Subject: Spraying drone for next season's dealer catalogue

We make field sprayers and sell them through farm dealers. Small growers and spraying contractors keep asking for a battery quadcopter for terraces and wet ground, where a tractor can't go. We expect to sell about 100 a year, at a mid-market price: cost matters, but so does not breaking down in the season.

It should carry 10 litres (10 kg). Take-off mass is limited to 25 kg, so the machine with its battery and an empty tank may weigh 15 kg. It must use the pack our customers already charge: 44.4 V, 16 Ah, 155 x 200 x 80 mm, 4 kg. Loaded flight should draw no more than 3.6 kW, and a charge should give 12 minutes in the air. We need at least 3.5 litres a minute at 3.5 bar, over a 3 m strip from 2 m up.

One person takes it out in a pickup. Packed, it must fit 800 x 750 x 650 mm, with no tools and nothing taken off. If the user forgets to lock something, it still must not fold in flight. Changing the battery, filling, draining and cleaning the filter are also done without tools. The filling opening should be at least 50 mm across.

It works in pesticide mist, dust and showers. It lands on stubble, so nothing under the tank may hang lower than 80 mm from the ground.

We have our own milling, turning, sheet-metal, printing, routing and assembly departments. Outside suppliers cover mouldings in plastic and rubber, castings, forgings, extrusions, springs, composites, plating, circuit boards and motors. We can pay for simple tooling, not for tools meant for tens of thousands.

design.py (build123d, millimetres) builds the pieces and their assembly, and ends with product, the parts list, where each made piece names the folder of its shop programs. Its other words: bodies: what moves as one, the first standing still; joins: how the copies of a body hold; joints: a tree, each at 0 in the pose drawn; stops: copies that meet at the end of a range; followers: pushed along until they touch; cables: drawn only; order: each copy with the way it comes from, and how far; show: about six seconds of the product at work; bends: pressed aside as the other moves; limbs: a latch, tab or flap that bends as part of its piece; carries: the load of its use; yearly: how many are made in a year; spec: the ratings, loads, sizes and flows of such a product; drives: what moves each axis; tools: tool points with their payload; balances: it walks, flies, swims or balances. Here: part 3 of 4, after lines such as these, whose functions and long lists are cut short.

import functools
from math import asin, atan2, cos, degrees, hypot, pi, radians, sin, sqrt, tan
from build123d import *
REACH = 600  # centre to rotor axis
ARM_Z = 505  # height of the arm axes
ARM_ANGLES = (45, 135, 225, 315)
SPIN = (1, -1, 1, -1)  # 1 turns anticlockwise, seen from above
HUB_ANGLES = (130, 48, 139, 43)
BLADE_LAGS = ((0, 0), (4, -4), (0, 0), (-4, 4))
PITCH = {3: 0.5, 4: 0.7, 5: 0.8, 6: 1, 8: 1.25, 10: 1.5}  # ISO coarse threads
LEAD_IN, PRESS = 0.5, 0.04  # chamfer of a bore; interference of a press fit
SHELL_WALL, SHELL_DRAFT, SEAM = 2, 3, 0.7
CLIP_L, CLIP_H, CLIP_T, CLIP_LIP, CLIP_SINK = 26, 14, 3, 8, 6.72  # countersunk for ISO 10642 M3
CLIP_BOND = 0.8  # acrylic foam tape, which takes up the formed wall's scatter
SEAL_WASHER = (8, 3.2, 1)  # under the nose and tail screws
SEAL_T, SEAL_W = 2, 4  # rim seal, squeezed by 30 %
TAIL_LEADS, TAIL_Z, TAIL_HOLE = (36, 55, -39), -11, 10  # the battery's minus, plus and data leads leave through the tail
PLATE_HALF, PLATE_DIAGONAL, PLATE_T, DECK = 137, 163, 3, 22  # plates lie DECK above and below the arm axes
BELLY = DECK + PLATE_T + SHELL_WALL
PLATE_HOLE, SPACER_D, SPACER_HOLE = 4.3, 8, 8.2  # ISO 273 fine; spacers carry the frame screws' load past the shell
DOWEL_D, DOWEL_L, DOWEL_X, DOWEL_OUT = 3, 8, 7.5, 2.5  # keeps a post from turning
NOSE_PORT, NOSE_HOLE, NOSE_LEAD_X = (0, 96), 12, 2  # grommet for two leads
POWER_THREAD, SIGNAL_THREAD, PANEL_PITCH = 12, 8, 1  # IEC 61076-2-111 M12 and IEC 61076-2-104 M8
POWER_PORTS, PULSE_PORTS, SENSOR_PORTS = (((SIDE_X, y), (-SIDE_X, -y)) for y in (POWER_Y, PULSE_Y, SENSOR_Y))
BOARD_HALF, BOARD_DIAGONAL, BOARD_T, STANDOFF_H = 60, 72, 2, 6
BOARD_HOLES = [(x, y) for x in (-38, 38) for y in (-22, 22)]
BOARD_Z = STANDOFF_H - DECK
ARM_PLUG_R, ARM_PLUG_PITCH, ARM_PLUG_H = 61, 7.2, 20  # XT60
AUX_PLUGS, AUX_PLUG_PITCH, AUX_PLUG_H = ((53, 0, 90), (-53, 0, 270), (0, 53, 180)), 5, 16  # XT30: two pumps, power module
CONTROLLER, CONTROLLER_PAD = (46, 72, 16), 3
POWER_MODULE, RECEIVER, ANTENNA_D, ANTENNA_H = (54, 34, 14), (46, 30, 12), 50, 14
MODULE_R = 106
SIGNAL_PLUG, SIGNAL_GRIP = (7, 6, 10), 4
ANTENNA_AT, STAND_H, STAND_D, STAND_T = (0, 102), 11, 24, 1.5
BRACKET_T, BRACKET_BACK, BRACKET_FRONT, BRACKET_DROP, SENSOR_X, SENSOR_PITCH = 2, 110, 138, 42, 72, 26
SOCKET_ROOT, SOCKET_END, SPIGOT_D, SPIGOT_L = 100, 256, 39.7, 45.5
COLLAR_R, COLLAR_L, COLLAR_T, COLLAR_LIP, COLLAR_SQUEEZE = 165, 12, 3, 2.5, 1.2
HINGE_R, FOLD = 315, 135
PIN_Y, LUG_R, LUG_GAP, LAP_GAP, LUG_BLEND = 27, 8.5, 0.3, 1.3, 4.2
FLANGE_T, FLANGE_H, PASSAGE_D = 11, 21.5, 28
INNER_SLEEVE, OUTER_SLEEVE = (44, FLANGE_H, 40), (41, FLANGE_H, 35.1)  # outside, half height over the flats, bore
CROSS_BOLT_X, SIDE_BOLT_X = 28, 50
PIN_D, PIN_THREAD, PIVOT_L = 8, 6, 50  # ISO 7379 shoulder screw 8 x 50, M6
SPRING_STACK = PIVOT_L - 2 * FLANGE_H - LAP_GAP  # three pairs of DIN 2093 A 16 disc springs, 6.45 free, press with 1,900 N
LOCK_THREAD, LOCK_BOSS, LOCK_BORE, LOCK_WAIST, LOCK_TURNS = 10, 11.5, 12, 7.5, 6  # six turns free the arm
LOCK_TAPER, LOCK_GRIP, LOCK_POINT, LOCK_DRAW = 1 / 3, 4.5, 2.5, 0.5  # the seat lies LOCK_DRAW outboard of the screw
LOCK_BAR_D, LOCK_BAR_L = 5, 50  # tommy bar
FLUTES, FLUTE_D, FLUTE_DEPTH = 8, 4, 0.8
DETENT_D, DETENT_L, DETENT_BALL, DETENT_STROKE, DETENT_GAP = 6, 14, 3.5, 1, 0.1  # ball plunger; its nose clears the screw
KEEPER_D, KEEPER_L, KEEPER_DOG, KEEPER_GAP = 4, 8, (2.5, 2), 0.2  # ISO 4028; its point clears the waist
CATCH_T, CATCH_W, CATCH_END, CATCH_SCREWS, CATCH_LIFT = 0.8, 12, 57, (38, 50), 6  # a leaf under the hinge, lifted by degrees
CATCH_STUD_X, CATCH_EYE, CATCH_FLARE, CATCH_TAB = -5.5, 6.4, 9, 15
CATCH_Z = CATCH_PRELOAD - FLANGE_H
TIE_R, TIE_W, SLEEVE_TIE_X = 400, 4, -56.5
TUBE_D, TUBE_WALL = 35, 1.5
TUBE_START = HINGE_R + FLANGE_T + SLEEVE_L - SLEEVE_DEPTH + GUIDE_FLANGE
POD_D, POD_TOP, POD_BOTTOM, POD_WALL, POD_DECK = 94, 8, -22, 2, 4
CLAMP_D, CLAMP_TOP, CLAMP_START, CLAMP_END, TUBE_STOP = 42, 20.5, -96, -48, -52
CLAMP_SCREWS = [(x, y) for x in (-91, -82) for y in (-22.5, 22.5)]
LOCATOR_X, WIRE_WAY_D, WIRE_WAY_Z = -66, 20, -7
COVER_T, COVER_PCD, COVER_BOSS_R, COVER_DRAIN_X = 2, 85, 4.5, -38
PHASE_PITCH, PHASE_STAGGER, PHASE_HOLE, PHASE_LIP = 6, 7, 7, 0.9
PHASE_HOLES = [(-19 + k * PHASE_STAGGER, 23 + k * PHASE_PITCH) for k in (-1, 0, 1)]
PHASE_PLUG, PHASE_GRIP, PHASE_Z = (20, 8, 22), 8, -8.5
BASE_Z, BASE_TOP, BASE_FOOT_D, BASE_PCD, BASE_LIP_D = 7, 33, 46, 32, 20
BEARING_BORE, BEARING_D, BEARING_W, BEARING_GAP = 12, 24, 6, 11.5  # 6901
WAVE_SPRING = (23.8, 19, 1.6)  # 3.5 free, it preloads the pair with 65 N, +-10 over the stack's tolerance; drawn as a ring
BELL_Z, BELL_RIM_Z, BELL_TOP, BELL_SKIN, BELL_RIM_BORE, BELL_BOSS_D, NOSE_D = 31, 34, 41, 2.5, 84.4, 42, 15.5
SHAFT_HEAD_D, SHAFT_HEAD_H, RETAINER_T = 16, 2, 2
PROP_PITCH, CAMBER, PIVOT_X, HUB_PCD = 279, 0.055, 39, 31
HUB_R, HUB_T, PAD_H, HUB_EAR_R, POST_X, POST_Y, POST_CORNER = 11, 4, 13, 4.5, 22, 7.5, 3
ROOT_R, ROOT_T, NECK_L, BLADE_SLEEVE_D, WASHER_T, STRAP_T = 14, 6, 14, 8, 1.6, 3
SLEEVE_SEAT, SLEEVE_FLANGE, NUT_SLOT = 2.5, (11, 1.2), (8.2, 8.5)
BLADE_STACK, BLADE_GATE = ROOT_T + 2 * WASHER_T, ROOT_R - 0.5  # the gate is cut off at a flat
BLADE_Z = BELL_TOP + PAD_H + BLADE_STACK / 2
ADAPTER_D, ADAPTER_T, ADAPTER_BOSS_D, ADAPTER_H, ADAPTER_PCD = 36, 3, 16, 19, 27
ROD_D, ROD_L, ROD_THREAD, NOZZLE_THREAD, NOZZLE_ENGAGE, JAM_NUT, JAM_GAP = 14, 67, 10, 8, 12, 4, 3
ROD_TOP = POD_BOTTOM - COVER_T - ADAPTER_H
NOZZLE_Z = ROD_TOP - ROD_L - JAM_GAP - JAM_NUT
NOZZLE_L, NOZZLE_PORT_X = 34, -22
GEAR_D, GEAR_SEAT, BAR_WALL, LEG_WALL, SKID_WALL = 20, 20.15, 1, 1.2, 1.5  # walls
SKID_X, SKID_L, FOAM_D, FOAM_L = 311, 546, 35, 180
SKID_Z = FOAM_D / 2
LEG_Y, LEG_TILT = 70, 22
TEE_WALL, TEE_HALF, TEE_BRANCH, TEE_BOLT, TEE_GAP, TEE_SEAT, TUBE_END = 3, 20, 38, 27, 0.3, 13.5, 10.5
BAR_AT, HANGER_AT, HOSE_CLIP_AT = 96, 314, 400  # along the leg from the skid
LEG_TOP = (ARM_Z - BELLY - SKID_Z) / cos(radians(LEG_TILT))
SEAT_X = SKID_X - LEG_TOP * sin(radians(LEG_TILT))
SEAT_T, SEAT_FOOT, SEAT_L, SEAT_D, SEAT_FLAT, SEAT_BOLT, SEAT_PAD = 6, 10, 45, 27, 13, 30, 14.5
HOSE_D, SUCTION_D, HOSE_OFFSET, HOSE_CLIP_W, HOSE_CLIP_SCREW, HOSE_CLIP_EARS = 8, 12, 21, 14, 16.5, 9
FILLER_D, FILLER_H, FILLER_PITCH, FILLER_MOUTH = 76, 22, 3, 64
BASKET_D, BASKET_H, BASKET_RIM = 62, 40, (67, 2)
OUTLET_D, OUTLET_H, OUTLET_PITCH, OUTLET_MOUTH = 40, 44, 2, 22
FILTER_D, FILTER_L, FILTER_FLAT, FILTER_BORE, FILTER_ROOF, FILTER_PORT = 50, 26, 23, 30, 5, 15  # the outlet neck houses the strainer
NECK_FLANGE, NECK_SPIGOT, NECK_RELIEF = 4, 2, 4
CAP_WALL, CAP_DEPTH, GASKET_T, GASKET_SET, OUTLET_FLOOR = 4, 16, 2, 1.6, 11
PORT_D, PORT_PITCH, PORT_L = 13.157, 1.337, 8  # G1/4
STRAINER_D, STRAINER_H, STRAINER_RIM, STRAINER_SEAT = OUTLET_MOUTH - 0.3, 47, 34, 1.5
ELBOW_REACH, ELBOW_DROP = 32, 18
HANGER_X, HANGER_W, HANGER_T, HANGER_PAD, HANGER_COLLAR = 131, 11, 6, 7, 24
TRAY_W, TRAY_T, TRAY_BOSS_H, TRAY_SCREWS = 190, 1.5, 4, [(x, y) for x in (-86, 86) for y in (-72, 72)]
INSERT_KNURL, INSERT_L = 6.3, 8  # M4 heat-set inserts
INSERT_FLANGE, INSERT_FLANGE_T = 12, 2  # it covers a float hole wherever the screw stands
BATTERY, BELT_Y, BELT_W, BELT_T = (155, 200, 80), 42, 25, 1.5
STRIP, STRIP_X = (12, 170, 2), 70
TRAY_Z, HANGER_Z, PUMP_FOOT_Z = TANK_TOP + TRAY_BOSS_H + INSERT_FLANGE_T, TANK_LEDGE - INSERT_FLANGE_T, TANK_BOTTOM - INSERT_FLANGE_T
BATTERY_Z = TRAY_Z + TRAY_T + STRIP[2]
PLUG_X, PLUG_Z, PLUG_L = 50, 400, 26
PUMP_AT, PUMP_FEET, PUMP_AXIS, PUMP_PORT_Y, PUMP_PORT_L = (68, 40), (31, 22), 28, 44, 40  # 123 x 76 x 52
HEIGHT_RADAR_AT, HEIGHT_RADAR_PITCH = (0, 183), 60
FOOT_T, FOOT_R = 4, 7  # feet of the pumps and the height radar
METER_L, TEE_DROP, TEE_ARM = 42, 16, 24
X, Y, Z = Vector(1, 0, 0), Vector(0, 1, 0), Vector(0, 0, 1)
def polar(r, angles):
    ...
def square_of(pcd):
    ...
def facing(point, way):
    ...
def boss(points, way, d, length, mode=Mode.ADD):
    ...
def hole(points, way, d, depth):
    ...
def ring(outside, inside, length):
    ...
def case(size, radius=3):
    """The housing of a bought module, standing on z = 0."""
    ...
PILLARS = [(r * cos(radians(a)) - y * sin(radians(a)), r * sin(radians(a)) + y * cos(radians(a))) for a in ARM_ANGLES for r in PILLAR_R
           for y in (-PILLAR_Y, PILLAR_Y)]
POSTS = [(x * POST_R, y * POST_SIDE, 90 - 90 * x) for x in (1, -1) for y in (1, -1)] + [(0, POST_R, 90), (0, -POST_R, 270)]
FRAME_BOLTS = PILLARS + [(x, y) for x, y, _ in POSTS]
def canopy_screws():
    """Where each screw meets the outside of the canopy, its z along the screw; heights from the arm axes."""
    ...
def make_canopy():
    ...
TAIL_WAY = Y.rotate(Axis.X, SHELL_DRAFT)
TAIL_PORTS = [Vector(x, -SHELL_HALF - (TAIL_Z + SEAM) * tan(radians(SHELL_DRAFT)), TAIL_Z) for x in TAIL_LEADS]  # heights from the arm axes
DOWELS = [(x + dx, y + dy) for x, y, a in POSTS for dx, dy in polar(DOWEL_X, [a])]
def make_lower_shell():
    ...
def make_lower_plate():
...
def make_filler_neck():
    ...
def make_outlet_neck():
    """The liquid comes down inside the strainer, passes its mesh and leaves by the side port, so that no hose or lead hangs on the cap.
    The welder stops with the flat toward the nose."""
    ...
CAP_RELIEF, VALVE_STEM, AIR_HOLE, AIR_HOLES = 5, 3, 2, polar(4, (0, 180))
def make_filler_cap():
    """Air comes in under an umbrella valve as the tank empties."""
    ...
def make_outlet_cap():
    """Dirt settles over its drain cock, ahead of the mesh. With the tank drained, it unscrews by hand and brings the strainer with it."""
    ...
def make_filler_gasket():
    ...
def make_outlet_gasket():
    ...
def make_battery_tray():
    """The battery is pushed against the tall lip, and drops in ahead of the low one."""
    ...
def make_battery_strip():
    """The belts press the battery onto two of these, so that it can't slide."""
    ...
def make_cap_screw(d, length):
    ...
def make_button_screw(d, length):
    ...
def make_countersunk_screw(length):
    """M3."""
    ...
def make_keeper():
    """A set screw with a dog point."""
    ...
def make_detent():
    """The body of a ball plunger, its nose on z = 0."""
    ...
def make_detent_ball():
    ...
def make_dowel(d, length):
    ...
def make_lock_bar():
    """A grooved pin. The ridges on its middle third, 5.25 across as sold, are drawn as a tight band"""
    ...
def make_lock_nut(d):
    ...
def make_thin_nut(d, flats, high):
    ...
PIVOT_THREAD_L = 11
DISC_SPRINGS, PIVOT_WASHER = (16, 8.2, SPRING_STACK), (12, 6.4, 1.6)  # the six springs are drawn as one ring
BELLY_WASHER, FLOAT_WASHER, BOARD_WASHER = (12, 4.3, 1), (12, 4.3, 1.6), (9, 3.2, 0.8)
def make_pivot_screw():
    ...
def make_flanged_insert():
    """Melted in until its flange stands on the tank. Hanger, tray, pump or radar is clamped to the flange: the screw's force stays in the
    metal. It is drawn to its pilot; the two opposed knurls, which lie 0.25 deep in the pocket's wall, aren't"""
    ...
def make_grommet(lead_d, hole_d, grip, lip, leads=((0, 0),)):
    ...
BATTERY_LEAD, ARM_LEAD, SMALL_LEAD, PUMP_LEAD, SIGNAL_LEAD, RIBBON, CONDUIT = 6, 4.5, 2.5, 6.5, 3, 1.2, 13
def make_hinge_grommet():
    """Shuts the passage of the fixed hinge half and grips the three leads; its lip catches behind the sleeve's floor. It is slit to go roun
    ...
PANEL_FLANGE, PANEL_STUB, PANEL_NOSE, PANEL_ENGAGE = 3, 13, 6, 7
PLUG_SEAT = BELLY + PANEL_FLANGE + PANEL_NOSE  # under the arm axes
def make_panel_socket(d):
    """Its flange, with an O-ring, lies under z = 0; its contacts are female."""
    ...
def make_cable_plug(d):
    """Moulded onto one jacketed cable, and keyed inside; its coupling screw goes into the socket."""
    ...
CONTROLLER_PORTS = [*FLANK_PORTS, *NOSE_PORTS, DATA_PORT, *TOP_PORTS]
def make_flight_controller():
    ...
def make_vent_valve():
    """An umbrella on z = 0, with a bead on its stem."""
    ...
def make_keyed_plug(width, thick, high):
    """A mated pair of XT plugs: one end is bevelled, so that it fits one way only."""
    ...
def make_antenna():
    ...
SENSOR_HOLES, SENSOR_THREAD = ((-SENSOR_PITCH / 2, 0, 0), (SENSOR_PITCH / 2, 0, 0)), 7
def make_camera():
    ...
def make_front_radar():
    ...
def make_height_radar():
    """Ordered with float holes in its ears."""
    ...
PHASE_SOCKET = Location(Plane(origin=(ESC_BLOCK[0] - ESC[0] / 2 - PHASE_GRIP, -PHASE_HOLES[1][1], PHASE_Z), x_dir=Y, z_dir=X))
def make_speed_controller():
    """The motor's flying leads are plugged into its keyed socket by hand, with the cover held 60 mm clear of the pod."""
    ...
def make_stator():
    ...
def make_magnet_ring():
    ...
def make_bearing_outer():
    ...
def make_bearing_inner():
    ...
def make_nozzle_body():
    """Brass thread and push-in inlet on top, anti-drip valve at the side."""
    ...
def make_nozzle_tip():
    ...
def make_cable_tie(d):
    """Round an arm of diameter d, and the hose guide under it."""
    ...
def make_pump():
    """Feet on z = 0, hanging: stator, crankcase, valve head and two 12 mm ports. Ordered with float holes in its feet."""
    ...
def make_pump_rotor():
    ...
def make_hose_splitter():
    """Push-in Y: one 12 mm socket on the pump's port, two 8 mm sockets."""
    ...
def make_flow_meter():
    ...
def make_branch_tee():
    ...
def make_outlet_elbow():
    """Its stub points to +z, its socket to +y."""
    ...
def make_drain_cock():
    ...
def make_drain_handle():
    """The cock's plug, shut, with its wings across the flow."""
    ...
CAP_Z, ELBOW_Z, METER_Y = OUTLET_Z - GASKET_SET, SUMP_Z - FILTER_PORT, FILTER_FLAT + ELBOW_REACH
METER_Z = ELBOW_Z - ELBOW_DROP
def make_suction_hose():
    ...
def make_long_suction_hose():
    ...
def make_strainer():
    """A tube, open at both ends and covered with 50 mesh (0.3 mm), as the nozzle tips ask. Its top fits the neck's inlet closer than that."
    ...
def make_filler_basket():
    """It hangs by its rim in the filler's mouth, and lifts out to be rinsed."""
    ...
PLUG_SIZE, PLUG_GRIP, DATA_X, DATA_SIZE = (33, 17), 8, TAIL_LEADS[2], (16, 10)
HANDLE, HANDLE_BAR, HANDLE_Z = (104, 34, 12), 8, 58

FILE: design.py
def make_battery():
    with BuildPart() as part:
        add(case(BATTERY, 8))
        with BuildSketch(Plane.XY.offset(HANDLE_Z)):
            with Locations((0, -BATTERY[1] / 2)):
                RectangleRounded(HANDLE[0], 2 * HANDLE[1], 14)
                RectangleRounded(HANDLE[0] - 2 * HANDLE_BAR, 2 * (HANDLE[1] - HANDLE_BAR), 14 - HANDLE_BAR, mode=Mode.SUBTRACT)
        extrude(amount=HANDLE[2])
        for x, (w, h) in ((PLUG_X, PLUG_SIZE), (DATA_X, DATA_SIZE)):
            with Locations(battery_socket(x)):
                add(make_keyed_plug(w - PRESS, h - PRESS, PLUG_GRIP), mode=Mode.SUBTRACT)
    return part.part


def battery_socket(x):
    return Location(Plane(origin=(x, PLUG_GRIP - BATTERY[1] / 2, PLUG_Z - BATTERY_Z), x_dir=X, z_dir=-Y))


def make_battery_belt():
    high = BATTERY_Z + BATTERY[2] - TRAY_Z
    with BuildPart() as part:
        with BuildSketch(Plane.XZ):
            with Locations((0, high / 2)):
                RectangleRounded(BATTERY[0] + 2 * BELT_T, high + 2 * BELT_T, BELT_T + 1)
                RectangleRounded(BATTERY[0], high, 1, mode=Mode.SUBTRACT)
        extrude(amount=BELT_W / 2, both=True)
        with Locations((BATTERY[0] / 2 + 1.5 * BELT_T, 0, high / 2)):  # it closes at the side, where a hand reaches it between the legs
            Box(BELT_T, BELT_W, 50)
    return part.part


def make_tube_plug():
    with BuildPart() as part:
        boss([(0, 0, 0)], Z, GEAR_D, 2.5)
        chamfer(part.edges().sort_by(Axis.Z)[-1], 1)
        boss([(0, 0, 0)], -Z, GEAR_D - 2 * SKID_WALL + 0.5, 12)
        hole([(0, 0, -12)], Z, GEAR_D - 7, 12)
    return part.part


# ================= Where every copy stands =================

FLIP = Rot(180, 0, 0)
CENTRE = Pos(0, 0, ARM_Z)
ARMS = [CENTRE * Rot(0, 0, a) for a in ARM_ANGLES]
HINGES = [arm * Pos(HINGE_R, 0, 0) for arm in ARMS]
PODS = [arm * Pos(REACH, 0, 0) for arm in ARMS]
ROTORS = [pod * Rot(0, 0, hub - a) for pod, hub, a in zip(PODS, HUB_ANGLES, ARM_ANGLES)]
BLADES = [rotor * Rot(0, 0, 180 * i) * Pos(PIVOT_X, 0, BLADE_Z) * Rot(0, 0, lags[i]) for rotor, lags in zip(ROTORS, BLADE_LAGS) for i in (0, 1)]
SIDES = [Rot(0, 0, 0), Rot(0, 0, 180)]
GEAR = [side * Pos(SKID_X, 0, SKID_Z) * Rot(0, -LEG_TILT, 0) for side in SIDES]  # z up the legs, x outward
LEGS = [gear * Pos(0, s * LEG_Y, 0) for gear in GEAR for s in (1, -1)]
SEATS = [side * Pos(SEAT_X, s * LEG_Y, ARM_Z - BELLY) for side in SIDES for s in (1, -1)]
TEES = [gear * Location(Plane(origin=(0, s * LEG_Y, z), x_dir=run, z_dir=X)) for gear in GEAR for s in (1, -1)
        for z, run in ((0, Y), (BAR_AT, s * Z))]
PUMPS = [side * Pos(*PUMP_AT, PUMP_FOOT_Z) for side in SIDES]
SENSORS = [Location(Plane(origin=(x, BRACKET_FRONT, ARM_Z - BELLY + SENSOR_Z), x_dir=X, z_dir=Y)) for x in (-SENSOR_X, SENSOR_X)]
BOARD = CENTRE * Pos(0, 0, BOARD_Z + BOARD_T)
UPPER_DECK = CENTRE * Pos(0, 0, DECK + PLATE_T)
BATTERY_AT = Pos(0, 0, BATTERY_Z)
FILLER_AT = Location(FILLER)
FILLER_CAP_AT = FILLER_AT * Pos(0, 0, FILLER_H + GASKET_SET) * FLIP
COCK_AT = Pos(0, 0, CAP_Z - OUTLET_FLOOR)
HOSE_GUIDES = (Pos(SLEEVE_TIE_X, 0, -INNER_SLEEVE[0] / 2), Pos(TIE_R - HINGE_R, 0, -TUBE_D / 2) * Rot(0, 0, 180))  # seen from a hinge
LEG_BOLTS = (HANGER_AT, LEG_TOP - SEAT_BOLT)
SEAT_POINTS = [(seat * Pos(x, y)).position for seat in SEATS for x, y in SEAT_SCREWS]
BELLY_POINTS = [(x, y) for x, y in FRAME_BOLTS if all(hypot(x - p[0], y - p[1]) > 1 for p in [tuple(p) for p in SEAT_POINTS] + list(BRACKET_SCREWS))]


def each(frames, *places):
    return [frame * place for frame in frames for place in places]


def up(points, z):
    return [Pos(x, y, z) for x, y in points]


def down(points, z):
    return [Pos(x, y, z) * FLIP for x, y in points]


FEET = down(PUMP_INSERTS, PUMP_FOOT_Z - FOOT_T) + down(RADAR_INSERTS, HANGER_Z - FOOT_T)
PLACES = {
    "Lower plate": [CENTRE * Pos(0, 0, -DECK - PLATE_T)],
    "Upper plate": [CENTRE * Pos(0, 0, DECK)],
    "Lower shell": [CENTRE * Pos(0, 0, -SEAM)],
    "Canopy": [CENTRE * Pos(0, 0, SEAM)],
    "Rim seal": [CENTRE * Pos(0, 0, -SEAL_T / 2) * Rot(0, 0, a) for a in (0, 90, 180, 270)],
    "Pillar": up(PILLARS, ARM_Z),
    "Edge post": [Pos(x, y, ARM_Z) * Rot(0, 0, a) for x, y, a in POSTS],
    "Post dowel": up(DOWELS, ARM_Z - DECK - DOWEL_OUT),
    "Clip tape": each([CENTRE], *canopy_screws()[:4]),
    "Canopy clip": each(each([CENTRE], *canopy_screws()[:4]), Pos(0, 0, CLIP_BOND)),
    "Clip screw": each(each([CENTRE], *canopy_screws()[:4]), Pos(0, 0, CLIP_BOND + CLIP_T)),
    "Sealing washer": each([CENTRE], *canopy_screws()[4:]),
    "Canopy screw": each(each([CENTRE], *canopy_screws()[4:]), Pos(0, 0, SEAL_WASHER[2])),
    "Deck screw": up(FRAME_BOLTS, ARM_Z + DECK + PLATE_T),
    "Frame spacer": up(FRAME_BOLTS, ARM_Z - BELLY),
    "Belly washer": down(BELLY_POINTS, ARM_Z - BELLY),
    "Belly screw": down(BELLY_POINTS, ARM_Z - BELLY - BELLY_WASHER[2]),
    "End grommet": each([CENTRE], *[facing(p, TAIL_WAY) for p in TAIL_PORTS]),
    "Nose grommet": up([NOSE_PORT], ARM_Z - BELLY),
    "Panel socket": up(POWER_PORTS, ARM_Z - BELLY),
    "Pulse socket": up(PULSE_PORTS, ARM_Z - BELLY),
    "Sensor socket": up(SENSOR_PORTS, ARM_Z - BELLY),
    "Panel nut": up(POWER_PORTS, ARM_Z - DECK),
    "Small panel nut": up(PULSE_PORTS + SENSOR_PORTS, ARM_Z - DECK),
    "Tank plug": up(POWER_PORTS, ARM_Z - PLUG_SEAT),
    "Pulse plug": up(PULSE_PORTS, ARM_Z - PLUG_SEAT),
    "Sensor plug": up(SENSOR_PORTS, ARM_Z - PLUG_SEAT),
    "Power board": [CENTRE * Pos(0, 0, BOARD_Z)],

    "Board spacer": up(BOARD_HOLES, ARM_Z - DECK),
    "Board washer": down(BOARD_HOLES, ARM_Z - BELLY),
    "Board screw": down(BOARD_HOLES, ARM_Z - BELLY - BOARD_WASHER[2]),
    "Board nut": each([BOARD], *up(BOARD_HOLES, 0)),
    "Arm plug": [BOARD * Pos(x, y) * Rot(0, 0, a) for x, y, a in ARM_PLUGS],
    "Supply plug": [BOARD * Pos(x, y) * Rot(0, 0, a) for x, y, a in AUX_PLUGS],
    "Controller pad": [BOARD],
    "Flight controller": [BOARD * Pos(0, 0, CONTROLLER_PAD)],
    "Signal plug": each([CENTRE], *CONTROLLER_PORTS),
    "Power module": [UPPER_DECK * Pos(MODULE_R, 0) * Rot(0, 0, 90)],
    "Receiver": [UPPER_DECK * Pos(-MODULE_R, 0) * Rot(0, 0, 90)],
    "Antenna stand": [UPPER_DECK * Pos(*ANTENNA_AT)],
    "Satellite antenna": [UPPER_DECK * Pos(*ANTENNA_AT, STAND_H)],
    "Sensor bracket": [CENTRE * Pos(0, 0, -BELLY)],
    "Bracket screw": down(BRACKET_SCREWS, ARM_Z - BELLY - BRACKET_T),
    "Camera": SENSORS[:1],
    "Obstacle radar": SENSORS[1:],
    "Sensor screw": each(SENSORS, *down([p[:2] for p in SENSOR_HOLES], -BRACKET_T)),
    "Socket": each(ARMS, Pos(SOCKET_ROOT, 0, 0)),
    "Arm collar": each(ARMS, Location(Plane.YZ.offset(COLLAR_R))),
    "Inner hinge": HINGES,
    "Outer hinge": HINGES,
    "Hinge bush": each(HINGES, Pos(0, PIN_Y, FLANGE_H) * FLIP, Pos(0, PIN_Y, LAP_GAP)),
    "Pivot screw": each(HINGES, Pos(0, PIN_Y, FLANGE_H + LAP_GAP)),
    "Disc springs": each(HINGES, Pos(0, PIN_Y, -FLANGE_H) * FLIP),
    "Pivot washer": each(HINGES, Pos(0, PIN_Y, -FLANGE_H - SPRING_STACK) * FLIP),
    "Pivot nut": each(HINGES, Pos(0, PIN_Y, -FLANGE_H - SPRING_STACK - PIVOT_WASHER[2]) * FLIP),
    "Lock seat": each(HINGES, Pos(LOCK_DRAW, -PIN_Y, LAP_GAP)),
    "Lock screw": each(HINGES, Pos(0, -PIN_Y)),
    "Lock bar": each(HINGES, facing((-LOCK_BAR_L / 2, -PIN_Y, LOCK_BAR_Z), X)),
    "Keeper": each(HINGES, facing((-LOCK_WAIST / 2 - KEEPER_GAP - KEEPER_L, -PIN_Y, KEEPER_Z), -X)),
    "Detent": each(HINGES, facing((-LOCK_BORE / 2 - DETENT_GAP, -PIN_Y, DETENT_Z), -X)),
    "Detent ball": each(HINGES, facing((FLUTE_DEPTH - LOCK_BORE / 2 - DETENT_BALL / 2, -PIN_Y, DETENT_Z), -X)),
    "Arm catch": each(HINGES, Pos(0, 0, CATCH_Z)),
    "Catch screw": each(HINGES, *down([(x, 0) for x in CATCH_SCREWS], CATCH_Z - CATCH_T)),
    "Catch stud": each(HINGES, *down([(CATCH_STUD_X, 0)], -FLANGE_H)),
    "Hinge grommet": HINGES,
    "Lead guide": each(HINGES, facing((0, 0, 0), X)),
    "Socket bolt": each(HINGES, Pos(-CROSS_BOLT_X, 0, INNER_SLEEVE[1])),
    "Socket nut": each(HINGES, Pos(-CROSS_BOLT_X, 0, -INNER_SLEEVE[1]) * FLIP),
    "Tube bolt": each(HINGES, *[facing(X * x + side * FLANGE_H, side) for x, side in TUBE_SCREWS[:1]]),
    "Side bolt": each(HINGES, *[facing(X * x + side * FLANGE_H, side) for x, side in TUBE_SCREWS[1:3]]),
    "Arm tube": each(ARMS, Pos(TUBE_START, 0, 0)),
    "Hose guide": each(HINGES, *HOSE_GUIDES),
    "Cable tie": each(ARMS, Pos(TIE_R, 0, 0)),
    "Sleeve tie": each(HINGES, Pos(SLEEVE_TIE_X, 0, 0)),
    "Pod": PODS,
    "Clamp screw": each(PODS, *up(CLAMP_SCREWS, CLAMP_SEAT)),
    "Locating screw": each(PODS, Pos(LOCATOR_X, 0, CLAMP_TOP)),
    "Phase grommet": each(PODS, *up(PHASE_HOLES, POD_TOP - POD_DECK)),
    "Pod cover": each(PODS, Pos(0, 0, POD_BOTTOM - COVER_T)),
    "Cover screw": each(PODS, *down(square_of(COVER_PCD), POD_BOTTOM - COVER_T)),
    "Speed controller": each(PODS, Pos(0, 0, POD_BOTTOM)),
    "Phase plug": each(PODS, PHASE_SOCKET),
    "Motor base": PODS,
    "Base screw": each(PODS, *down(square_of(BASE_PCD), POD_TOP - POD_DECK)),
    "Stator": PODS,
    "Bearing outer ring": each(PODS, Pos(0, 0, BEARING_Z), Pos(0, 0, BEARING_TOP - BEARING_W)),
    "Bearing inner ring": each(PODS, Pos(0, 0, BEARING_Z), Pos(0, 0, BEARING_TOP - BEARING_W)),
    "Wave spring": each(PODS, Pos(0, 0, BEARING_Z + BEARING_W)),
    "Outer spacer": each(PODS, Pos(0, 0, BEARING_Z + BEARING_W + WAVE_SPRING[2])),
    "Inner spacer": each(PODS, Pos(0, 0, BEARING_Z + BEARING_W)),
    "Retainer": each(PODS, Pos(0, 0, BEARING_Z - RETAINER_T)),
    "Retainer screw": each(PODS, Pos(0, 0, BEARING_Z - RETAINER_T) * FLIP),
    "Rotor shaft": ROTORS,
    "Bell": ROTORS,
    "Magnet ring": ROTORS,
    "Hub": each(ROTORS, Pos(0, 0, BELL_TOP)),
    "Hub screw": each(ROTORS, *up(square_of(HUB_PCD), BELL_TOP + HUB_T)),
    "Blade sleeve": each(BLADES, Pos(0, 0, BLADE_STACK / 2 + STRAP_T)),
    "Blade washer": each(BLADES, Pos(0, 0, -BLADE_STACK / 2), Pos(0, 0, ROOT_T / 2)),
    "Blade bush": each(BLADES, Pos(0, 0, -ROOT_T / 2)),
    "Blade CCW": [b for i, b in enumerate(BLADES) if SPIN[i // 2] > 0],
    "Blade CW": [b for i, b in enumerate(BLADES) if SPIN[i // 2] < 0],
    "Hub strap": each(ROTORS, Pos(0, 0, BLADE_Z + BLADE_STACK / 2)),
    "Blade bolt": each(BLADES, Pos(0, 0, BLADE_STACK / 2 + STRAP_T + SLEEVE_FLANGE[1])),
    "Blade nut": each(ROTORS, *down(PIVOTS, BELL_TOP + NUT_SLOT[1])),
    "Nozzle adapter": each(PODS, Pos(0, 0, POD_BOTTOM - COVER_T)),
    "Adapter screw": each(PODS, *down(square_of(ADAPTER_PCD), POD_BOTTOM - COVER_T - ADAPTER_T)),
    "Nozzle rod": each(PODS, Pos(0, 0, ROD_TOP - ROD_L / 2)),
    "Jam nut": each(PODS, Pos(0, 0, NOZZLE_Z)),
    "Nozzle body": each(PODS, Pos(0, 0, NOZZLE_Z)),
    "Nozzle tip": each(PODS, Pos(0, 0, NOZZLE_Z - NOZZLE_L)),
    "Leg seat": SEATS,
    "Seat screw": each(SEATS, *down(SEAT_SCREWS, -SEAT_T)),
    "Leg": each(LEGS, Pos(0, 0, TUBE_END)),
    "Leg bolt": [gear * facing((0, s * (LEG_Y + SEAT_FLAT), z), s * Y) for gear in GEAR for z in LEG_BOLTS for s in (1, -1)],
    "Leg nut": [gear * facing((0, s * (LEG_Y - SEAT_FLAT), z), -s * Y) for gear in GEAR for z in LEG_BOLTS for s in (1, -1)],
    "Side bar": each(GEAR, Location(Plane(origin=(0, -BAR_L / 2, BAR_AT), x_dir=X, z_dir=Y))),
    "Skid": each(GEAR, Location(Plane(origin=(0, -SKID_L / 2, 0), x_dir=X, z_dir=Y))),
    "Skid sleeve": each(GEAR, *[facing((0, s * (SKID_L / 2 - FOAM_L), 0), s * Y) for s in (1, -1)]),
    "Skid plug": each(GEAR, *[facing((0, s * SKID_L / 2, 0), s * Y) for s in (1, -1)]),
    "Tee half": each(TEES, Rot(0, 0, 0), Rot(0, 180, 0)),
    "Tee bolt": each(TEES, *up(TEE_BOLTS, TEE_SEAT)),
    "Tee nut": each(TEES, *down(TEE_BOLTS, -TEE_SEAT)),
    "Hose clip": each(LEGS, Pos(0, 0, HOSE_CLIP_AT)),
    "Collar screw": each(LEGS, facing((-HOSE_CLIP_SCREW, HOSE_CLIP_EARS / 2, HOSE_CLIP_AT), Y)),
    "Collar nut": each(LEGS, facing((-HOSE_CLIP_SCREW, -HOSE_CLIP_EARS / 2, HOSE_CLIP_AT), -Y)),
    "Tank hanger": each(LEGS, Pos(0, 0, HANGER_AT)),
    "Hanger washer": down(HANGER_INSERTS, HANGER_Z - HANGER_T),
    "Hanger screw": down(HANGER_INSERTS, HANGER_Z - HANGER_T - FLOAT_WASHER[2]),
    "Tank": [Pos()],
    "Filler neck": [FILLER_AT],
    "Outlet neck": [Pos(0, 0, SUMP_Z) * FLIP],
    "Flanged insert": [facing(p, -way) for p, way in INSERTS],
    "Filler basket": [FILLER_AT * Pos(0, 0, FILLER_H - BASKET_RIM[1])],
    "Filler gasket": [FILLER_CAP_AT],
    "Filler cap": [FILLER_CAP_AT],
    "Vent valve": [FILLER_CAP_AT],
    "Outlet gasket": [Pos(0, 0, CAP_Z)],
    "Outlet cap": [Pos(0, 0, CAP_Z)],
    "Strainer": [Pos(0, 0, CAP_Z - STRAINER_SEAT)],
    "Drain cock": [COCK_AT],
    "Drain handle": [COCK_AT],
    "Outlet elbow": [Location(Plane(origin=(0, FILTER_FLAT, ELBOW_Z), x_dir=-X, z_dir=-Y))],
    "Flow meter": [Pos(0, METER_Y, METER_Z)],
    "Branch tee": [Pos(0, METER_Y, METER_Z - METER_L)],
    "Pump": PUMPS,
    "Pump rotor": PUMPS,
    "Pump washer": FEET,
    "Pump screw": each(FEET, Pos(0, 0, FLOAT_WASHER[2])),
    "Suction hose": SIDES[:1],
    "Long suction hose": SIDES[1:],
    "Hose splitter": each(PUMPS, Pos(PUMP_PORT_L, PUMP_PORT_Y, -PUMP_AXIS)),
    "Height radar": down([HEIGHT_RADAR_AT], HANGER_Z),
    "Battery tray": [Pos(0, 0, TRAY_Z)],
    "Tray washer": up(TRAY_SCREWS, TRAY_Z + TRAY_T),
    "Tray screw": up(TRAY_SCREWS, TRAY_Z + TRAY_T + FLOAT_WASHER[2]),
    "Battery strip": up([(STRIP_X, 0), (-STRIP_X, 0)], TRAY_Z + TRAY_T),
    "Battery": [BATTERY_AT],
    "Battery belt": up([(0, BELT_Y), (0, -BELT_Y)], TRAY_Z),
    "Battery plug": [BATTERY_AT * battery_socket(PLUG_X)],
    "Data plug": [BATTERY_AT * battery_socket(DATA_X)],
}


def placed(piece, name):
    return [place * piece for place in PLACES[name]]


if __name__ == "__main__":
    assembly = Compound(children=[
        *placed(make_lower_plate(), "Lower plate"),  # Lower plate
        *placed(make_upper_plate(), "Upper plate"),  # Upper plate
        *placed(make_lower_shell(), "Lower shell"),  # Lower shell
        *placed(make_canopy(), "Canopy"),  # Canopy
        *placed(make_rim_seal(), "Rim seal"),  # Rim seal
        *placed(make_pillar(), "Pillar"),  # Pillar
        *placed(make_edge_post(), "Edge post"),  # Edge post
        *placed(make_dowel(DOWEL_D, DOWEL_L), "Post dowel"),  # Post dowel
        *placed(make_clip_tape(), "Clip tape"),  # Clip tape
        *placed(make_canopy_clip(), "Canopy clip"),  # Canopy clip
        *placed(make_countersunk_screw(12), "Clip screw"),  # Clip screw
        *placed(ring(*SEAL_WASHER), "Sealing washer"),  # Sealing washer
        *placed(make_button_screw(3, 10), "Canopy screw"),  # Canopy screw
        *placed(make_cap_screw(4, 12), "Deck screw"),  # Deck screw
        *placed(ring(SPACER_D, PLATE_HOLE, SHELL_WALL), "Frame spacer"),  # Frame spacer
        *placed(ring(*BELLY_WASHER), "Belly washer"),  # Belly washer
        *placed(make_button_screw(4, 12), "Belly screw"),  # Belly screw
        *placed(make_grommet(BATTERY_LEAD, TAIL_HOLE, SHELL_WALL, 1.5), "End grommet"),  # End grommet
        *placed(make_grommet(SIGNAL_LEAD, NOSE_HOLE, BELLY - DECK, 1.5, polar(NOSE_LEAD_X, (0, 180))), "Nose grommet"),  # Nose grommet
        *placed(make_panel_socket(POWER_THREAD), "Panel socket"),  # Panel socket
        *placed(make_panel_socket(SIGNAL_THREAD), "Pulse socket"),  # Pulse socket
        *placed(make_panel_socket(SIGNAL_THREAD), "Sensor socket"),  # Sensor socket
        *placed(make_thin_nut(POWER_THREAD, 18, 6), "Panel nut"),  # Panel nut
        *placed(make_thin_nut(SIGNAL_THREAD, 13, 4), "Small panel nut"),  # Small panel nut
        *placed(make_cable_plug(POWER_THREAD), "Tank plug"),  # Tank plug
        *placed(make_cable_plug(SIGNAL_THREAD), "Pulse plug"),  # Pulse plug
        *placed(make_cable_plug(SIGNAL_THREAD), "Sensor plug"),  # Sensor plug
        *placed(make_power_board(), "Power board"),  # Power board
        *placed(ring(6, 3.2, STANDOFF_H), "Board spacer"),  # Board spacer
        *placed(ring(*BOARD_WASHER), "Board washer"),  # Board washer
        *placed(make_button_screw(3, 20), "Board screw"),  # Board screw
        *placed(make_lock_nut(3), "Board nut"),  # Board nut
        *placed(make_keyed_plug(15.6, 8.2, ARM_PLUG_H), "Arm plug"),  # Arm plug
        *placed(make_keyed_plug(10.2, 5.2, AUX_PLUG_H), "Supply plug"),  # Supply plug
        *placed(make_controller_pad(), "Controller pad"),  # Controller pad
        *placed(make_flight_controller(), "Flight controller"),  # Flight controller
        *placed(make_keyed_plug(*SIGNAL_PLUG), "Signal plug"),  # Signal plug
        *placed(case(POWER_MODULE), "Power module"),  # Power module
        *placed(case(RECEIVER), "Receiver"),  # Receiver
        *placed(make_antenna_stand(), "Antenna stand"),  # Antenna stand
        *placed(make_antenna(), "Satellite antenna"),  # Satellite antenna
        *placed(make_sensor_bracket(), "Sensor bracket"),  # Sensor bracket
        *placed(make_button_screw(4, 16), "Bracket screw"),  # Bracket screw
        *placed(make_camera(), "Camera"),  # Camera
        *placed(make_front_radar(), "Obstacle radar"),  # Obstacle radar
        *placed(make_button_screw(3, 8), "Sensor screw"),  # Sensor screw
        *placed(make_socket(), "Socket"),  # Socket
        *placed(make_arm_collar(), "Arm collar"),  # Arm collar
        *placed(make_inner_hinge(), "Inner hinge"),  # Inner hinge
        *placed(make_outer_hinge(), "Outer hinge"),  # Outer hinge
        *placed(make_hinge_bush(), "Hinge bush"),  # Hinge bush
        *placed(ring(*DISC_SPRINGS), "Disc springs"),  # Disc springs
        *placed(ring(*PIVOT_WASHER), "Pivot washer"),  # Pivot washer
        *placed(make_pivot_screw(), "Pivot screw"),  # Pivot screw
        *placed(make_lock_nut(6), "Pivot nut"),  # Pivot nut
        *placed(make_lock_seat(), "Lock seat"),  # Lock seat
        *placed(make_lock_screw(), "Lock screw"),  # Lock screw
        *placed(make_lock_bar(), "Lock bar"),  # Lock bar
        *placed(make_keeper(), "Keeper"),  # Keeper
        *placed(make_detent(), "Detent"),  # Detent
        *placed(make_detent_ball(), "Detent ball"),  # Detent ball
        *placed(make_arm_catch(), "Arm catch"),  # Arm catch
        *placed(make_button_screw(4, 6), "Catch screw"),  # Catch screw
        *placed(make_cap_screw(3, 6), "Catch stud"),  # Catch stud
        *placed(make_hinge_grommet(), "Hinge grommet"),  # Hinge grommet
        *placed(make_lead_guide(), "Lead guide"),  # Lead guide
        *placed(make_cap_screw(4, 50), "Socket bolt"),  # Socket bolt
        *placed(make_lock_nut(4), "Socket nut"),  # Socket nut
        *placed(make_button_screw(4, 6), "Tube bolt"),  # Tube bolt
        *placed(make_cap_screw(4, 6), "Side bolt"),  # Side bolt
        *placed(make_arm_tube(), "Arm tube"),  # Arm tube
        *placed(make_hose_guide(), "Hose guide"),  # Hose guide
        *placed(make_cable_tie(TUBE_D), "Cable tie"),  # Cable tie
        *placed(make_cable_tie(INNER_SLEEVE[0]), "Sleeve tie"),  # Sleeve tie
        *placed(make_pod(), "Pod"),  # Pod
        *placed(make_cap_screw(3, 16), "Clamp screw"),  # Clamp screw
        *placed(make_button_screw(3, 6), "Locating screw"),  # Locating screw
        *placed(make_grommet(ARM_LEAD, PHASE_HOLE, POD_DECK, PHASE_LIP), "Phase grommet"),  # Phase grommet
        *placed(make_pod_cover(), "Pod cover"),  # Pod cover
        *placed(make_button_screw(3, 8), "Cover screw"),  # Cover screw
        *placed(make_speed_controller(), "Speed controller"),  # Speed controller
        *placed(make_keyed_plug(*PHASE_PLUG), "Phase plug"),  # Phase plug
        *placed(make_motor_base(), "Motor base"),  # Motor base
        *placed(make_cap_screw(4, 12), "Base screw"),  # Base screw
        *placed(make_stator(), "Stator"),  # Stator
        *placed(make_bearing_outer(), "Bearing outer ring"),  # Bearing outer ring
        *placed(make_bearing_inner(), "Bearing inner ring"),  # Bearing inner ring
        *placed(ring(*WAVE_SPRING), "Wave spring"),  # Wave spring
        *placed(make_outer_spacer(), "Outer spacer"),  # Outer spacer
        *placed(make_inner_spacer(), "Inner spacer"),  # Inner spacer
        *placed(make_retainer(), "Retainer"),  # Retainer
        *placed(make_button_screw(5, 10), "Retainer screw"),  # Retainer screw
        *placed(make_rotor_shaft(), "Rotor shaft"),  # Rotor shaft
        *placed(make_bell(), "Bell"),  # Bell
        *placed(make_magnet_ring(), "Magnet ring"),  # Magnet ring
        *placed(make_hub(), "Hub"),  # Hub
        *placed(make_cap_screw(3, 10), "Hub screw"),  # Hub screw
        *placed(make_blade_sleeve(), "Blade sleeve"),  # Blade sleeve
        *placed(ring(16, 8.4, WASHER_T), "Blade washer"),  # Blade washer
        *placed(make_blade_bush(), "Blade bush"),  # Blade bush
        *placed(make_blade_ccw(), "Blade CCW"),  # Blade CCW
        *placed(make_blade_cw(), "Blade CW"),  # Blade CW
        *placed(make_hub_strap(), "Hub strap"),  # Hub strap
        *placed(make_button_screw(5, 25), "Blade bolt"),  # Blade bolt
        *placed(make_lock_nut(5), "Blade nut"),  # Blade nut
        *placed(make_nozzle_adapter(), "Nozzle adapter"),  # Nozzle adapter
        *placed(make_button_screw(3, 10), "Adapter screw"),  # Adapter screw
        *placed(make_nozzle_rod(), "Nozzle rod"),  # Nozzle rod
        *placed(make_thin_nut(NOZZLE_THREAD, 13, JAM_NUT), "Jam nut"),  # Jam nut
        *placed(make_nozzle_body(), "Nozzle body"),  # Nozzle body
        *placed(make_nozzle_tip(), "Nozzle tip"),  # Nozzle tip
        *placed(make_leg_seat(), "Leg seat"),  # Leg seat
        *placed(make_cap_screw(4, 20), "Seat screw"),  # Seat screw
        *placed(make_leg(), "Leg"),  # Leg
        *placed(make_button_screw(4, 35), "Leg bolt"),  # Leg bolt
        *placed(make_lock_nut(4), "Leg nut"),  # Leg nut
        *placed(make_side_bar(), "Side bar"),  # Side bar
        *placed(make_skid(), "Skid"),  # Skid
        *placed(make_skid_sleeve(), "Skid sleeve"),  # Skid sleeve
        *placed(make_tube_plug(), "Skid plug"),  # Skid plug
        *placed(make_tee_half(), "Tee half"),  # Tee half
        *placed(make_button_screw(4, 35), "Tee bolt"),  # Tee bolt
        *placed(make_lock_nut(4), "Tee nut"),  # Tee nut
        *placed(make_hose_clip(), "Hose clip"),  # Hose clip
        *placed(make_cap_screw(3, 16), "Collar screw"),  # Collar screw
        *placed(make_lock_nut(3), "Collar nut"),  # Collar nut
        *placed(make_tank_hanger(), "Tank hanger"),  # Tank hanger
        *placed(ring(*FLOAT_WASHER), "Hanger washer"),  # Hanger washer
        *placed(make_cap_screw(4, 14), "Hanger screw"),  # Hanger screw
        *placed(make_tank(), "Tank"),  # Tank
        *placed(make_filler_neck(), "Filler neck"),  # Filler neck
        *placed(make_outlet_neck(), "Outlet neck"),  # Outlet neck
        *placed(make_flanged_insert(), "Flanged insert"),  # Flanged insert
        *placed(make_filler_basket(), "Filler basket"),  # Filler basket
        *placed(make_filler_gasket(), "Filler gasket"),  # Filler gasket
        *placed(make_filler_cap(), "Filler cap"),  # Filler cap
        *placed(make_vent_valve(), "Vent valve"),  # Vent valve
        *placed(make_outlet_gasket(), "Outlet gasket"),  # Outlet gasket
        *placed(make_outlet_cap(), "Outlet cap"),  # Outlet cap
        *placed(make_strainer(), "Strainer"),  # Strainer
        *placed(make_drain_cock(), "Drain cock"),  # Drain cock
        *placed(make_drain_handle(), "Drain handle"),  # Drain handle
        *placed(make_outlet_elbow(), "Outlet elbow"),  # Outlet elbow
        *placed(make_flow_meter(), "Flow meter"),  # Flow meter
        *placed(make_branch_tee(), "Branch tee"),  # Branch tee
        *placed(make_pump(), "Pump"),  # Pump
        *placed(make_pump_rotor(), "Pump rotor"),  # Pump rotor
        *placed(ring(*FLOAT_WASHER), "Pump washer"),  # Pump washer
        *placed(make_cap_screw(4, 12), "Pump screw"),  # Pump screw
        *placed(make_suction_hose(), "Suction hose"),  # Suction hose
        *placed(make_long_suction_hose(), "Long suction hose"),  # Long suction hose
        *placed(make_hose_splitter(), "Hose splitter"),  # Hose splitter
        *placed(make_height_radar(), "Height radar"),  # Height radar
        *placed(make_battery_tray(), "Battery tray"),  # Battery tray
        *placed(ring(*FLOAT_WASHER), "Tray washer"),  # Tray washer
        *placed(make_button_screw(4, 12), "Tray screw"),  # Tray screw
        *placed(make_battery_strip(), "Battery strip"),  # Battery strip
        *placed(make_battery(), "Battery"),  # Battery
        *placed(make_battery_belt(), "Battery belt"),  # Battery belt
        *placed(make_keyed_plug(*PLUG_SIZE, PLUG_L), "Battery plug"),  # Battery plug
        *placed(make_keyed_plug(*DATA_SIZE, PLUG_L), "Data plug"),  # Data plug
    ])


# ================= The product =================

def named(*names):
    """All copies of these pieces."""
    return [f"{name}-{i + 1}" for name in names for i in range(len(PLACES[name]))]


def share(k, *names, of=4):
    """The copies of these pieces that belong to arm k, or to one side."""
    return [copy for name in names for n in [len(PLACES[name]) // of] for copy in named(name)[k * n:(k + 1) * n]]


def blade(k, i):
    return f"Blade {'CCW' if SPIN[k] > 0 else 'CW'}-{k // 2 * 2 + i + 1}"


def point(frame, x=0, y=0, z=0):
    return (frame * Pos(x, y, z)).position


def way(frame, x=0, y=0, z=0):
    return point(frame, x, y, z) - point(frame)


def made(name, material, finish, **more):
    return {name: {"folder": name.lower().replace(" ", "_"), "material": material, "finish": finish, **more}}


def bought(name, what, finish, **more):
    return {name: {"bought": what, "finish": finish, **more}}


def thread(d, start, end, male=False, pitch=None):
    return {"male": male, "d": d, "pitch": pitch or PITCH[d], "from": list(start), "to": list(end)}

def connector(socket, plug, d, rating, grams):
    """A panel socket and its cable plug."""
    nose = -PANEL_FLANGE - PANEL_NOSE
    return {**bought(socket, f"M{d} panel socket with O-ring, {rating}, IP67", "nickel", material="brass", grams=grams[0],
                     threads=[thread(d, (0, 0, 0), (0, 0, PANEL_STUB), True, PANEL_PITCH),
                              thread(d, (0, 0, nose), (0, 0, nose + PANEL_ENGAGE + 1), pitch=PANEL_PITCH)]),
            **bought(plug, f"M{d} moulded cable plug, {rating}, IP67", "black plastic", material="TPU", grams=grams[1],
                     threads=[thread(d, (0, 0, 0), (0, 0, PANEL_ENGAGE), True, PANEL_PITCH)])}


ALUMINIUM, LAMINATE, STAINLESS = "aluminium 6061-T6", "phenolic laminate", "stainless steel"
BLACK_STAINLESS = "#26272a stainless steel"
BLACK, CARBON, RED, WHITE = "#26272a anodised aluminium", "#323335 plastic", "#e4262b plastic", "#f3f3f0 plastic"
MOTOR = "frameless outrunner motor 8318, 36 slots, 42 poles, 100 rpm/V, 50 V 3000 W"
PUMP = "brushless motor with driver and diaphragm pump head, 50 V 150 W, 5 L/min, 3.5 bar, IP67"
NOZZLE = "nozzle body with anti-drip valve, 50 mesh tip strainer and 110-025 flat fan tip"  # 1.08 L/min at 3.5 bar
DETENT = "ball plunger M6 x 14, stainless, 3.5 mm ball, 1 mm stroke, 19 to 28 N"
COCK = "mini plug cock G1/4 with O-ring to 10 mm hose tail, PP with FKM seats"
STUB = thread(PORT_D, (0, 0, 0), (0, 0, PORT_L), True, PORT_PITCH)
THICK_WASHER = "thick washer DIN 7349 4.3 x 12 x 1.6"
PIECES = {
    **made("Canopy", "ASA", RED),
    **made("Lower shell", "ASA", RED),
    **made("Lower plate", LAMINATE, CARBON),
    **made("Upper plate", LAMINATE, CARBON),
    **made("Rim seal", "foam", "#c02025 rubber"),
    **made("Pillar", ALUMINIUM, "aluminium"),
    **made("Edge post", ALUMINIUM, BLACK),
    **made("Canopy clip", "PA12", "black plastic"),
    **made("Power board", "FR4", "black plastic"),
    **made("Controller pad", "foam", "dark grey rubber"),
    **made("Antenna stand", "PA12", "black plastic"),
    **made("Sensor bracket", "aluminium 5052-H32", BLACK),
    **made("Socket", "PA6-GF30", "#3a3a3c plastic"),
    **made("Arm collar", "foam", "black rubber"),
    **made("Inner hinge", ALUMINIUM, BLACK),
    **made("Outer hinge", ALUMINIUM, BLACK),
    **made("Hinge bush", "phosphor bronze", "bronze"),
    **made("Lock seat", "phosphor bronze", "bronze"),
    **made("Lead guide", "PA12", "black plastic"),
    **made("Lock screw", "stainless steel 303", "blackened steel"),
    **made("Arm catch", "stainless spring steel 301", STAINLESS, flexible=True),
    **made("Hose guide", "PA12", "black plastic"),
    **made("Arm tube", LAMINATE, CARBON),
    **made("Pod", ALUMINIUM, BLACK),
    **made("Pod cover", "aluminium 5052-H32", BLACK),
    **made("Motor base", ALUMINIUM, "aluminium"),
    **made("Outer spacer", ALUMINIUM, "aluminium"),
    **made("Inner spacer", ALUMINIUM, "aluminium"),
    **made("Retainer", "stainless steel 303", STAINLESS),
    **made("Rotor shaft", "stainless steel 303", STAINLESS),
    **made("Bell", ALUMINIUM, BLACK),
    **made("Hub", ALUMINIUM, BLACK),
    **made("Hub strap", ALUMINIUM, BLACK),
    **made("Blade sleeve", "stainless steel 303", "blackened steel"),
    **made("Blade bush", ALUMINIUM, BLACK),
    **made("Blade CCW", "PA6-GF30", "#38383b plastic"),
    **made("Blade CW", "PA6-GF30", "#38383b plastic"),
    **made("Nozzle adapter", ALUMINIUM, BLACK),
    **made("Nozzle rod", ALUMINIUM, BLACK),
    **made("Leg seat", ALUMINIUM, BLACK),
    **made("Leg", ALUMINIUM, BLACK),
    **made("Side bar", ALUMINIUM, BLACK),
    **made("Skid", ALUMINIUM, BLACK),
    **made("Skid sleeve", "foam", "#4a4a4f rubber"),
    **made("Tee half", "PA6-GF30", "black plastic"),
    **made("Hose clip", "PA12", "black plastic"),
    **made("Tank hanger", ALUMINIUM, BLACK),
    **made("Tank", "HDPE", WHITE),
    **made("Filler neck", "HDPE", WHITE, threads=[thread(FILLER_D, (0, 0, FILLER_H), (0, 0, NECK_FLANGE + NECK_RELIEF), True, FILLER_PITCH)]),
    **made("Outlet neck", "HDPE", WHITE, threads=[thread(OUTLET_D, (0, 0, OUTLET_H), (0, 0, FILTER_L + NECK_RELIEF), True, OUTLET_PITCH),
                                                        thread(PORT_D, (0, -FILTER_FLAT, FILTER_PORT), (0, -FILTER_BORE / 2, FILTER_PORT),
                                                               pitch=PORT_PITCH)]),
    **made("Filler cap", "acetal (POM)", "black plastic", threads=[thread(FILLER_D, (0, 0, CAP_DEPTH), (0, 0, CAP_RELIEF), pitch=FILLER_PITCH)]),
    **made("Outlet cap", "acetal (POM)", "white plastic", threads=[thread(OUTLET_D, (0, 0, CAP_DEPTH), (0, 0, CAP_RELIEF), pitch=OUTLET_PITCH),
                                                                  thread(PORT_D, (0, 0, -OUTLET_FLOOR), (0, 0, -STRAINER_SEAT), pitch=PORT_PITCH)]),
    **made("Filler gasket", "rubber FKM", "black rubber"),
    **made("Outlet gasket", "rubber FKM", "black rubber"),
    **made("Battery tray", "aluminium 5052-H32", BLACK),
    **made("Battery strip", "rubber EPDM", "black rubber"),
    **bought("Stator", MOTOR, "copper", material="electrical steel M270-35A", grams=345),
    **bought("Magnet ring", MOTOR, "#26272a paint", material="steel", grams=160),
    **bought("Bearing outer ring", "BEARING 6901", STAINLESS),
    **bought("Bearing inner ring", "BEARING 6901", STAINLESS),
    **bought("Speed controller", "potted field-oriented speed controller, 12S 50 V 80 A", "black plastic", material="aluminium", grams=85,
             threads=[thread(3, (x, y, 0), (x, y, 6.5)) for x, y in square_of(ADAPTER_PCD)]),
    **bought("Flight controller", "crop-spraying flight controller with gyros, accelerometers and barometer, 5 V 3 W", "dark grey paint",
             material="aluminium", grams=87),
    **bought("Power module", "power module, 50 V to 5 V 3 A and 12 V 2 A", "black plastic", material="ABS", grams=40),
    **bought("Receiver", "radio receiver with video link, 12 V 3 W", "black plastic", material="ABS", grams=25),
    **bought("Satellite antenna", "satellite receiver with antenna and compass, 5 V 0.5 W", "black plastic", material="ABS", grams=40),
    **bought("Camera", "forward camera, 12 V 2 W, IP67", "black plastic", material="ABS", grams=35,
             threads=[thread(3, p, (p[0], 0, SENSOR_THREAD)) for p in SENSOR_HOLES]),
    **bought("Obstacle radar", "obstacle radar, 2 to 12 m, 12 V 2 W, IP67", "dark grey plastic", material="ABS", grams=55,
             threads=[thread(3, p, (p[0], 0, SENSOR_THREAD)) for p in SENSOR_HOLES]),
    **bought("Height radar", "height radar, 1 to 10 m, 12 V 1.5 W, IP67", "dark grey plastic", material="ABS", grams=50),
    **bought("Arm plug", "XT60 plug and board socket, 30 A, 60 A peak", "yellow plastic", material="PA6", grams=7),
    **bought("Supply plug", "XT30 plug and board socket, 15 A", "yellow plastic", material="PA6", grams=2),
    **bought("Battery", "lithium polymer battery, 12S 44.4 V 16 Ah 20C, with protection board, 150 A slow fuse and thermistor", "dark grey plastic",
             material="PC", grams=4000),
    **bought("Battery plug", "QS9 anti-spark plug, 160 A, 300 A peak", "yellow plastic", material="PA6", grams=30),
    **bought("Data plug", "keyed battery data plug", "black plastic", material="PA6", grams=4),
    **bought("Signal plug", "keyed signal plug, 1.25 mm pitch", "white plastic", material="PA6", grams=0.3),
    **bought("Phase plug", "keyed three-pole plug with 4 mm bullet contacts, 60 A", "black plastic", material="PA6", grams=7),
    **connector("Panel socket", "Tank plug", POWER_THREAD, "T-coded, 4 poles for 1.5 mm2, 63 V 12 A", (11, 12)),
    **connector("Pulse socket", "Pulse plug", SIGNAL_THREAD, "3 poles, 60 V 3 A", (5, 4)),
    **connector("Sensor socket", "Sensor plug", SIGNAL_THREAD, "4 poles, 30 V 3 A", (5, 4)),
    **bought("Battery belt", "hook-and-loop strap 25 x 550", "black fabric", material="fabric", grams=14, flexible=True),
    **bought("Pump", PUMP, "black plastic", material="PA6-GF30", grams=318),
    **bought("Pump rotor", PUMP, "#26272a paint", material="steel", grams=70),
    **bought("Flow meter", "turbine flow meter G1/4 with O-ring, 0.3 to 6 L/min, 5 V", "white plastic", material="acetal (POM)", grams=35,
             threads=[STUB, thread(PORT_D, (0, 0, -METER_L), (0, 0, PORT_L + 2 - METER_L), pitch=PORT_PITCH)]),
    **bought("Branch tee", "swivel push-in branch tee, G1/4 with O-ring to 2 x 12 mm", "black plastic", material="acetal (POM)", grams=25,
             threads=[STUB]),
    **bought("Hose splitter", "push-in Y 12 mm to 2 x 8 mm", "#1f3fb0 plastic", material="acetal (POM)", grams=14),
    **bought("Suction hose", "polyurethane hose 12 x 9, 240 long", "#35413c plastic", material="TPU", grams=14, flexible=True),
    **bought("Long suction hose", "polyurethane hose 12 x 9, 310 long", "#35413c plastic", material="TPU", grams=19, flexible=True),
    **bought("Strainer", "suction strainer 22 x 47 with a rim, 50 mesh", "blue plastic", material="PP", grams=4),
    **bought("Drain cock", COCK, "black plastic", material="PP", grams=8, threads=[STUB]),
    **bought("Drain handle", COCK, "#1f3fb0 plastic", material="PP", grams=3),
    **bought("Outlet elbow", "adjustable street elbow G1/4 with O-ring and lock nut", "black plastic", material="acetal (POM)", grams=14,
             threads=[STUB, thread(PORT_D, (0, ELBOW_DROP, -ELBOW_REACH), (0, ELBOW_DROP - PORT_L - 2, -ELBOW_REACH), pitch=PORT_PITCH)]),
    **bought("Filler basket", "filler basket 62 x 40 with a 67 mm rim, 18 mesh", "blue plastic", material="PP", grams=9),
    **bought("Nozzle body", NOZZLE, "black plastic", material="acetal (POM)", grams=26,
             threads=[thread(NOZZLE_THREAD, (0, 0, 0), (0, 0, -NOZZLE_ENGAGE - 2))]),
    **bought("Nozzle tip", NOZZLE, "#7a5aa6 plastic", material="acetal (POM)", grams=6),
    **bought("Cable tie", "cable tie 4 x 200", "black plastic", material="PA6", grams=1, flexible=True),
    **bought("Sleeve tie", "cable tie 4 x 250", "black plastic", material="PA6", grams=1.2, flexible=True),
    **bought("Clip tape", "double-sided acrylic foam tape 26 x 14 x 0.8", "black rubber", material="foam", grams=0.2),
    **bought("End grommet", "grommet 6 x 10 x 2", "black rubber", material="rubber EPDM", grams=0.4),
    **bought("Nose grommet", "slit grommet 12 x 5 for two 3 mm leads", "black rubber", material="rubber EPDM", grams=1),
    **bought("Hinge grommet", "slit cable entry grommet 28 x 12, pierced for three leads", "black rubber", material="rubber NBR", grams=6.5),
    **bought("Phase grommet", "grommet 4.5 x 7 x 4", "black rubber", material="silicone", grams=0.2),
    **bought("Vent valve", "umbrella valve 13 mm, for a 3 mm hole in a 4 mm wall", "black rubber", material="rubber FKM", grams=0.3),
    **bought("Keeper", "set screw ISO 4028 M4 x 8 with a dog point", STAINLESS, material="stainless steel 304", grams=0.6,
             threads=[thread(KEEPER_D, (0, 0, 0), (0, 0, KEEPER_DOG[1] - KEEPER_L), True)]),
    **bought("Detent", DETENT, STAINLESS, material="stainless steel 303", grams=1.8, threads=[thread(DETENT_D, (0, 0, 0), (0, 0, DETENT_L), True)]),
    **bought("Detent ball", DETENT, STAINLESS, material="stainless steel 420", grams=0.2),
    **bought("Lock bar", "centre-grooved pin ISO 8742 5 x 50", STAINLESS, material="stainless steel 303", grams=7.8),
    **bought("Wave spring", "bearing preload wave spring for a 24 mm bore, 17-7 PH, 3.5 free, 65 N at 1.6", STAINLESS,
             material="stainless spring steel 301", grams=0.4),
    **bought("Disc springs", "six disc springs DIN 2093 A 16, zinc flake, 1900 N", "zinc steel", material="spring steel", grams=6.3),
    **bought("Pivot washer", "ISO7089 M6", STAINLESS),
    **bought("Post dowel", "ISO2338 3x8", STAINLESS),
    **bought("Panel nut", "ISO4035 M12x1", STAINLESS),
    **bought("Small panel nut", "ISO4035 M8x1", STAINLESS),
    **bought("Frame spacer", "aluminium spacer 8 x 4.3 x 2", "aluminium", material=ALUMINIUM, grams=0.2),
    **bought("Belly washer", "large washer ISO 7093 4.3 x 12 x 1", STAINLESS, material="stainless steel 304", grams=0.8),
    **bought("Hanger washer", THICK_WASHER, STAINLESS, material="stainless steel 304", grams=1.2),
    **bought("Pump washer", THICK_WASHER, STAINLESS, material="stainless steel 304", grams=1.2),
    **bought("Tray washer", THICK_WASHER, STAINLESS, material="stainless steel 304", grams=1.2),
    **bought("Board washer", "large washer ISO 7093 3.2 x 9 x 0.8", STAINLESS, material="stainless steel 304", grams=0.35),
    **bought("Jam nut", "ISO4035 M8", STAINLESS),
    **bought("Sealing washer", "rubber sealing washer 3.2 x 8 x 1", "black rubber", material="rubber EPDM", grams=0.1),
    **bought("Skid plug", "ribbed tube plug 20 x 1.5", "black rubber", material="TPE", grams=2),
    **bought("Board spacer", "nylon spacer 6 x 3.2 x 6", "black plastic", material="PA6", grams=0.2),
    **bought("Pivot screw", "shoulder screw ISO 7379 8 x 50, M6, class 12.9, zinc flake", "zinc steel", material="alloy steel 42CrMo4", grams=27,
             threads=[thread(PIN_THREAD, (0, 0, -PIVOT_L), (0, 0, -PIVOT_L - PIVOT_THREAD_L), True)]),
    **bought("Flanged insert", "heat-set insert M4 x 8 with a 12 x 2 flange, 6.3 over its knurls, for a 5.8 hole", "brass", material="brass",
             grams=2.8, threads=[thread(4, (0, 0, INSERT_FLANGE_T), (0, 0, -INSERT_L))]),
    **bought("Blade washer", "NYLON M8", "black plastic"),
    **bought("Clip screw", "ISO10642 M3x12", BLACK_STAINLESS),
    **bought("Canopy screw", "ISO7380 M3x10", BLACK_STAINLESS),
    **bought("Deck screw", "ISO4762 M4x12", STAINLESS),
    **bought("Belly screw", "ISO7380 M4x12", STAINLESS),
    **bought("Board screw", "ISO7380 M3x20", STAINLESS),
    **bought("Board nut", "ISO10511 M3", STAINLESS),
    **bought("Bracket screw", "ISO7380 M4x16", STAINLESS),
    **bought("Sensor screw", "ISO7380 M3x8", STAINLESS),
    **bought("Pivot nut", "ISO7040 M6", BLACK_STAINLESS),
    **bought("Socket bolt", "ISO4762 M4x50", STAINLESS),
    **bought("Socket nut", "ISO10511 M4", STAINLESS),
    **bought("Tube bolt", "ISO7380 M4x6", STAINLESS),
    **bought("Side bolt", "ISO4762 M4x6", BLACK_STAINLESS),
    **bought("Catch screw", "ISO7380 M4x6", STAINLESS),
    **bought("Catch stud", "ISO4762 M3x6", STAINLESS),
    **bought("Clamp screw", "ISO4762 M3x16", BLACK_STAINLESS),
    **bought("Locating screw", "ISO7380 M3x6", STAINLESS),
    **bought("Cover screw", "ISO7380 M3x8", STAINLESS),
    **bought("Base screw", "ISO4762 M4x12", STAINLESS),
    **bought("Retainer screw", "ISO7380 M5x10", STAINLESS),
    **bought("Hub screw", "ISO4762 M3x10", STAINLESS),
    **bought("Blade bolt", "ISO7380 M5x25", BLACK_STAINLESS),
    **bought("Blade nut", "ISO7040 M5", STAINLESS),
    **bought("Adapter screw", "ISO7380 M3x10", STAINLESS),
    **bought("Seat screw", "ISO4762 M4x20", STAINLESS),
    **bought("Leg bolt", "ISO7380 M4x35", STAINLESS),
    **bought("Leg nut", "ISO10511 M4", STAINLESS),
    **bought("Tee bolt", "ISO7380 M4x35", BLACK_STAINLESS),
    **bought("Tee nut", "ISO10511 M4", BLACK_STAINLESS),
    **bought("Collar screw", "ISO4762 M3x16", BLACK_STAINLESS),
    **bought("Collar nut", "ISO10511 M3", BLACK_STAINLESS),
    **bought("Hanger screw", "ISO4762 M4x14", STAINLESS),
    **bought("Pump screw", "ISO4762 M4x12", STAINLESS),
    **bought("Tray screw", "ISO7380 M4x12", STAINLESS),
}
PIECES["Lock screw"]["threads"] = [thread(LOCK_THREAD, (0, 0, LOCK_WAIST_Z[1]), (0, 0, LOCK_THREAD_END), True)]
PIECES["Inner hinge"]["threads"] = [thread(LOCK_THREAD, (0, -PIN_Y, LOCK_FOOT + LOCK_BORE_L), (0, -PIN_Y, 0))]
PIECES["Nozzle rod"]["threads"] = [thread(d, (0, 0, s * (ROD_L / 2 + relief)), (0, 0, s * (ROD_L / 2 + length)), True)
                                   for s, d, length, _, relief in ROD_STUDS]
PIECES["Nozzle adapter"]["threads"] = [thread(ROD_THREAD, (0, 0, -ADAPTER_H), (0, 0, 0))]

BODIES, JOINTS, STOPS, DRIVES, JOINS = {"frame": named("Lower plate")}, [], [], [], []
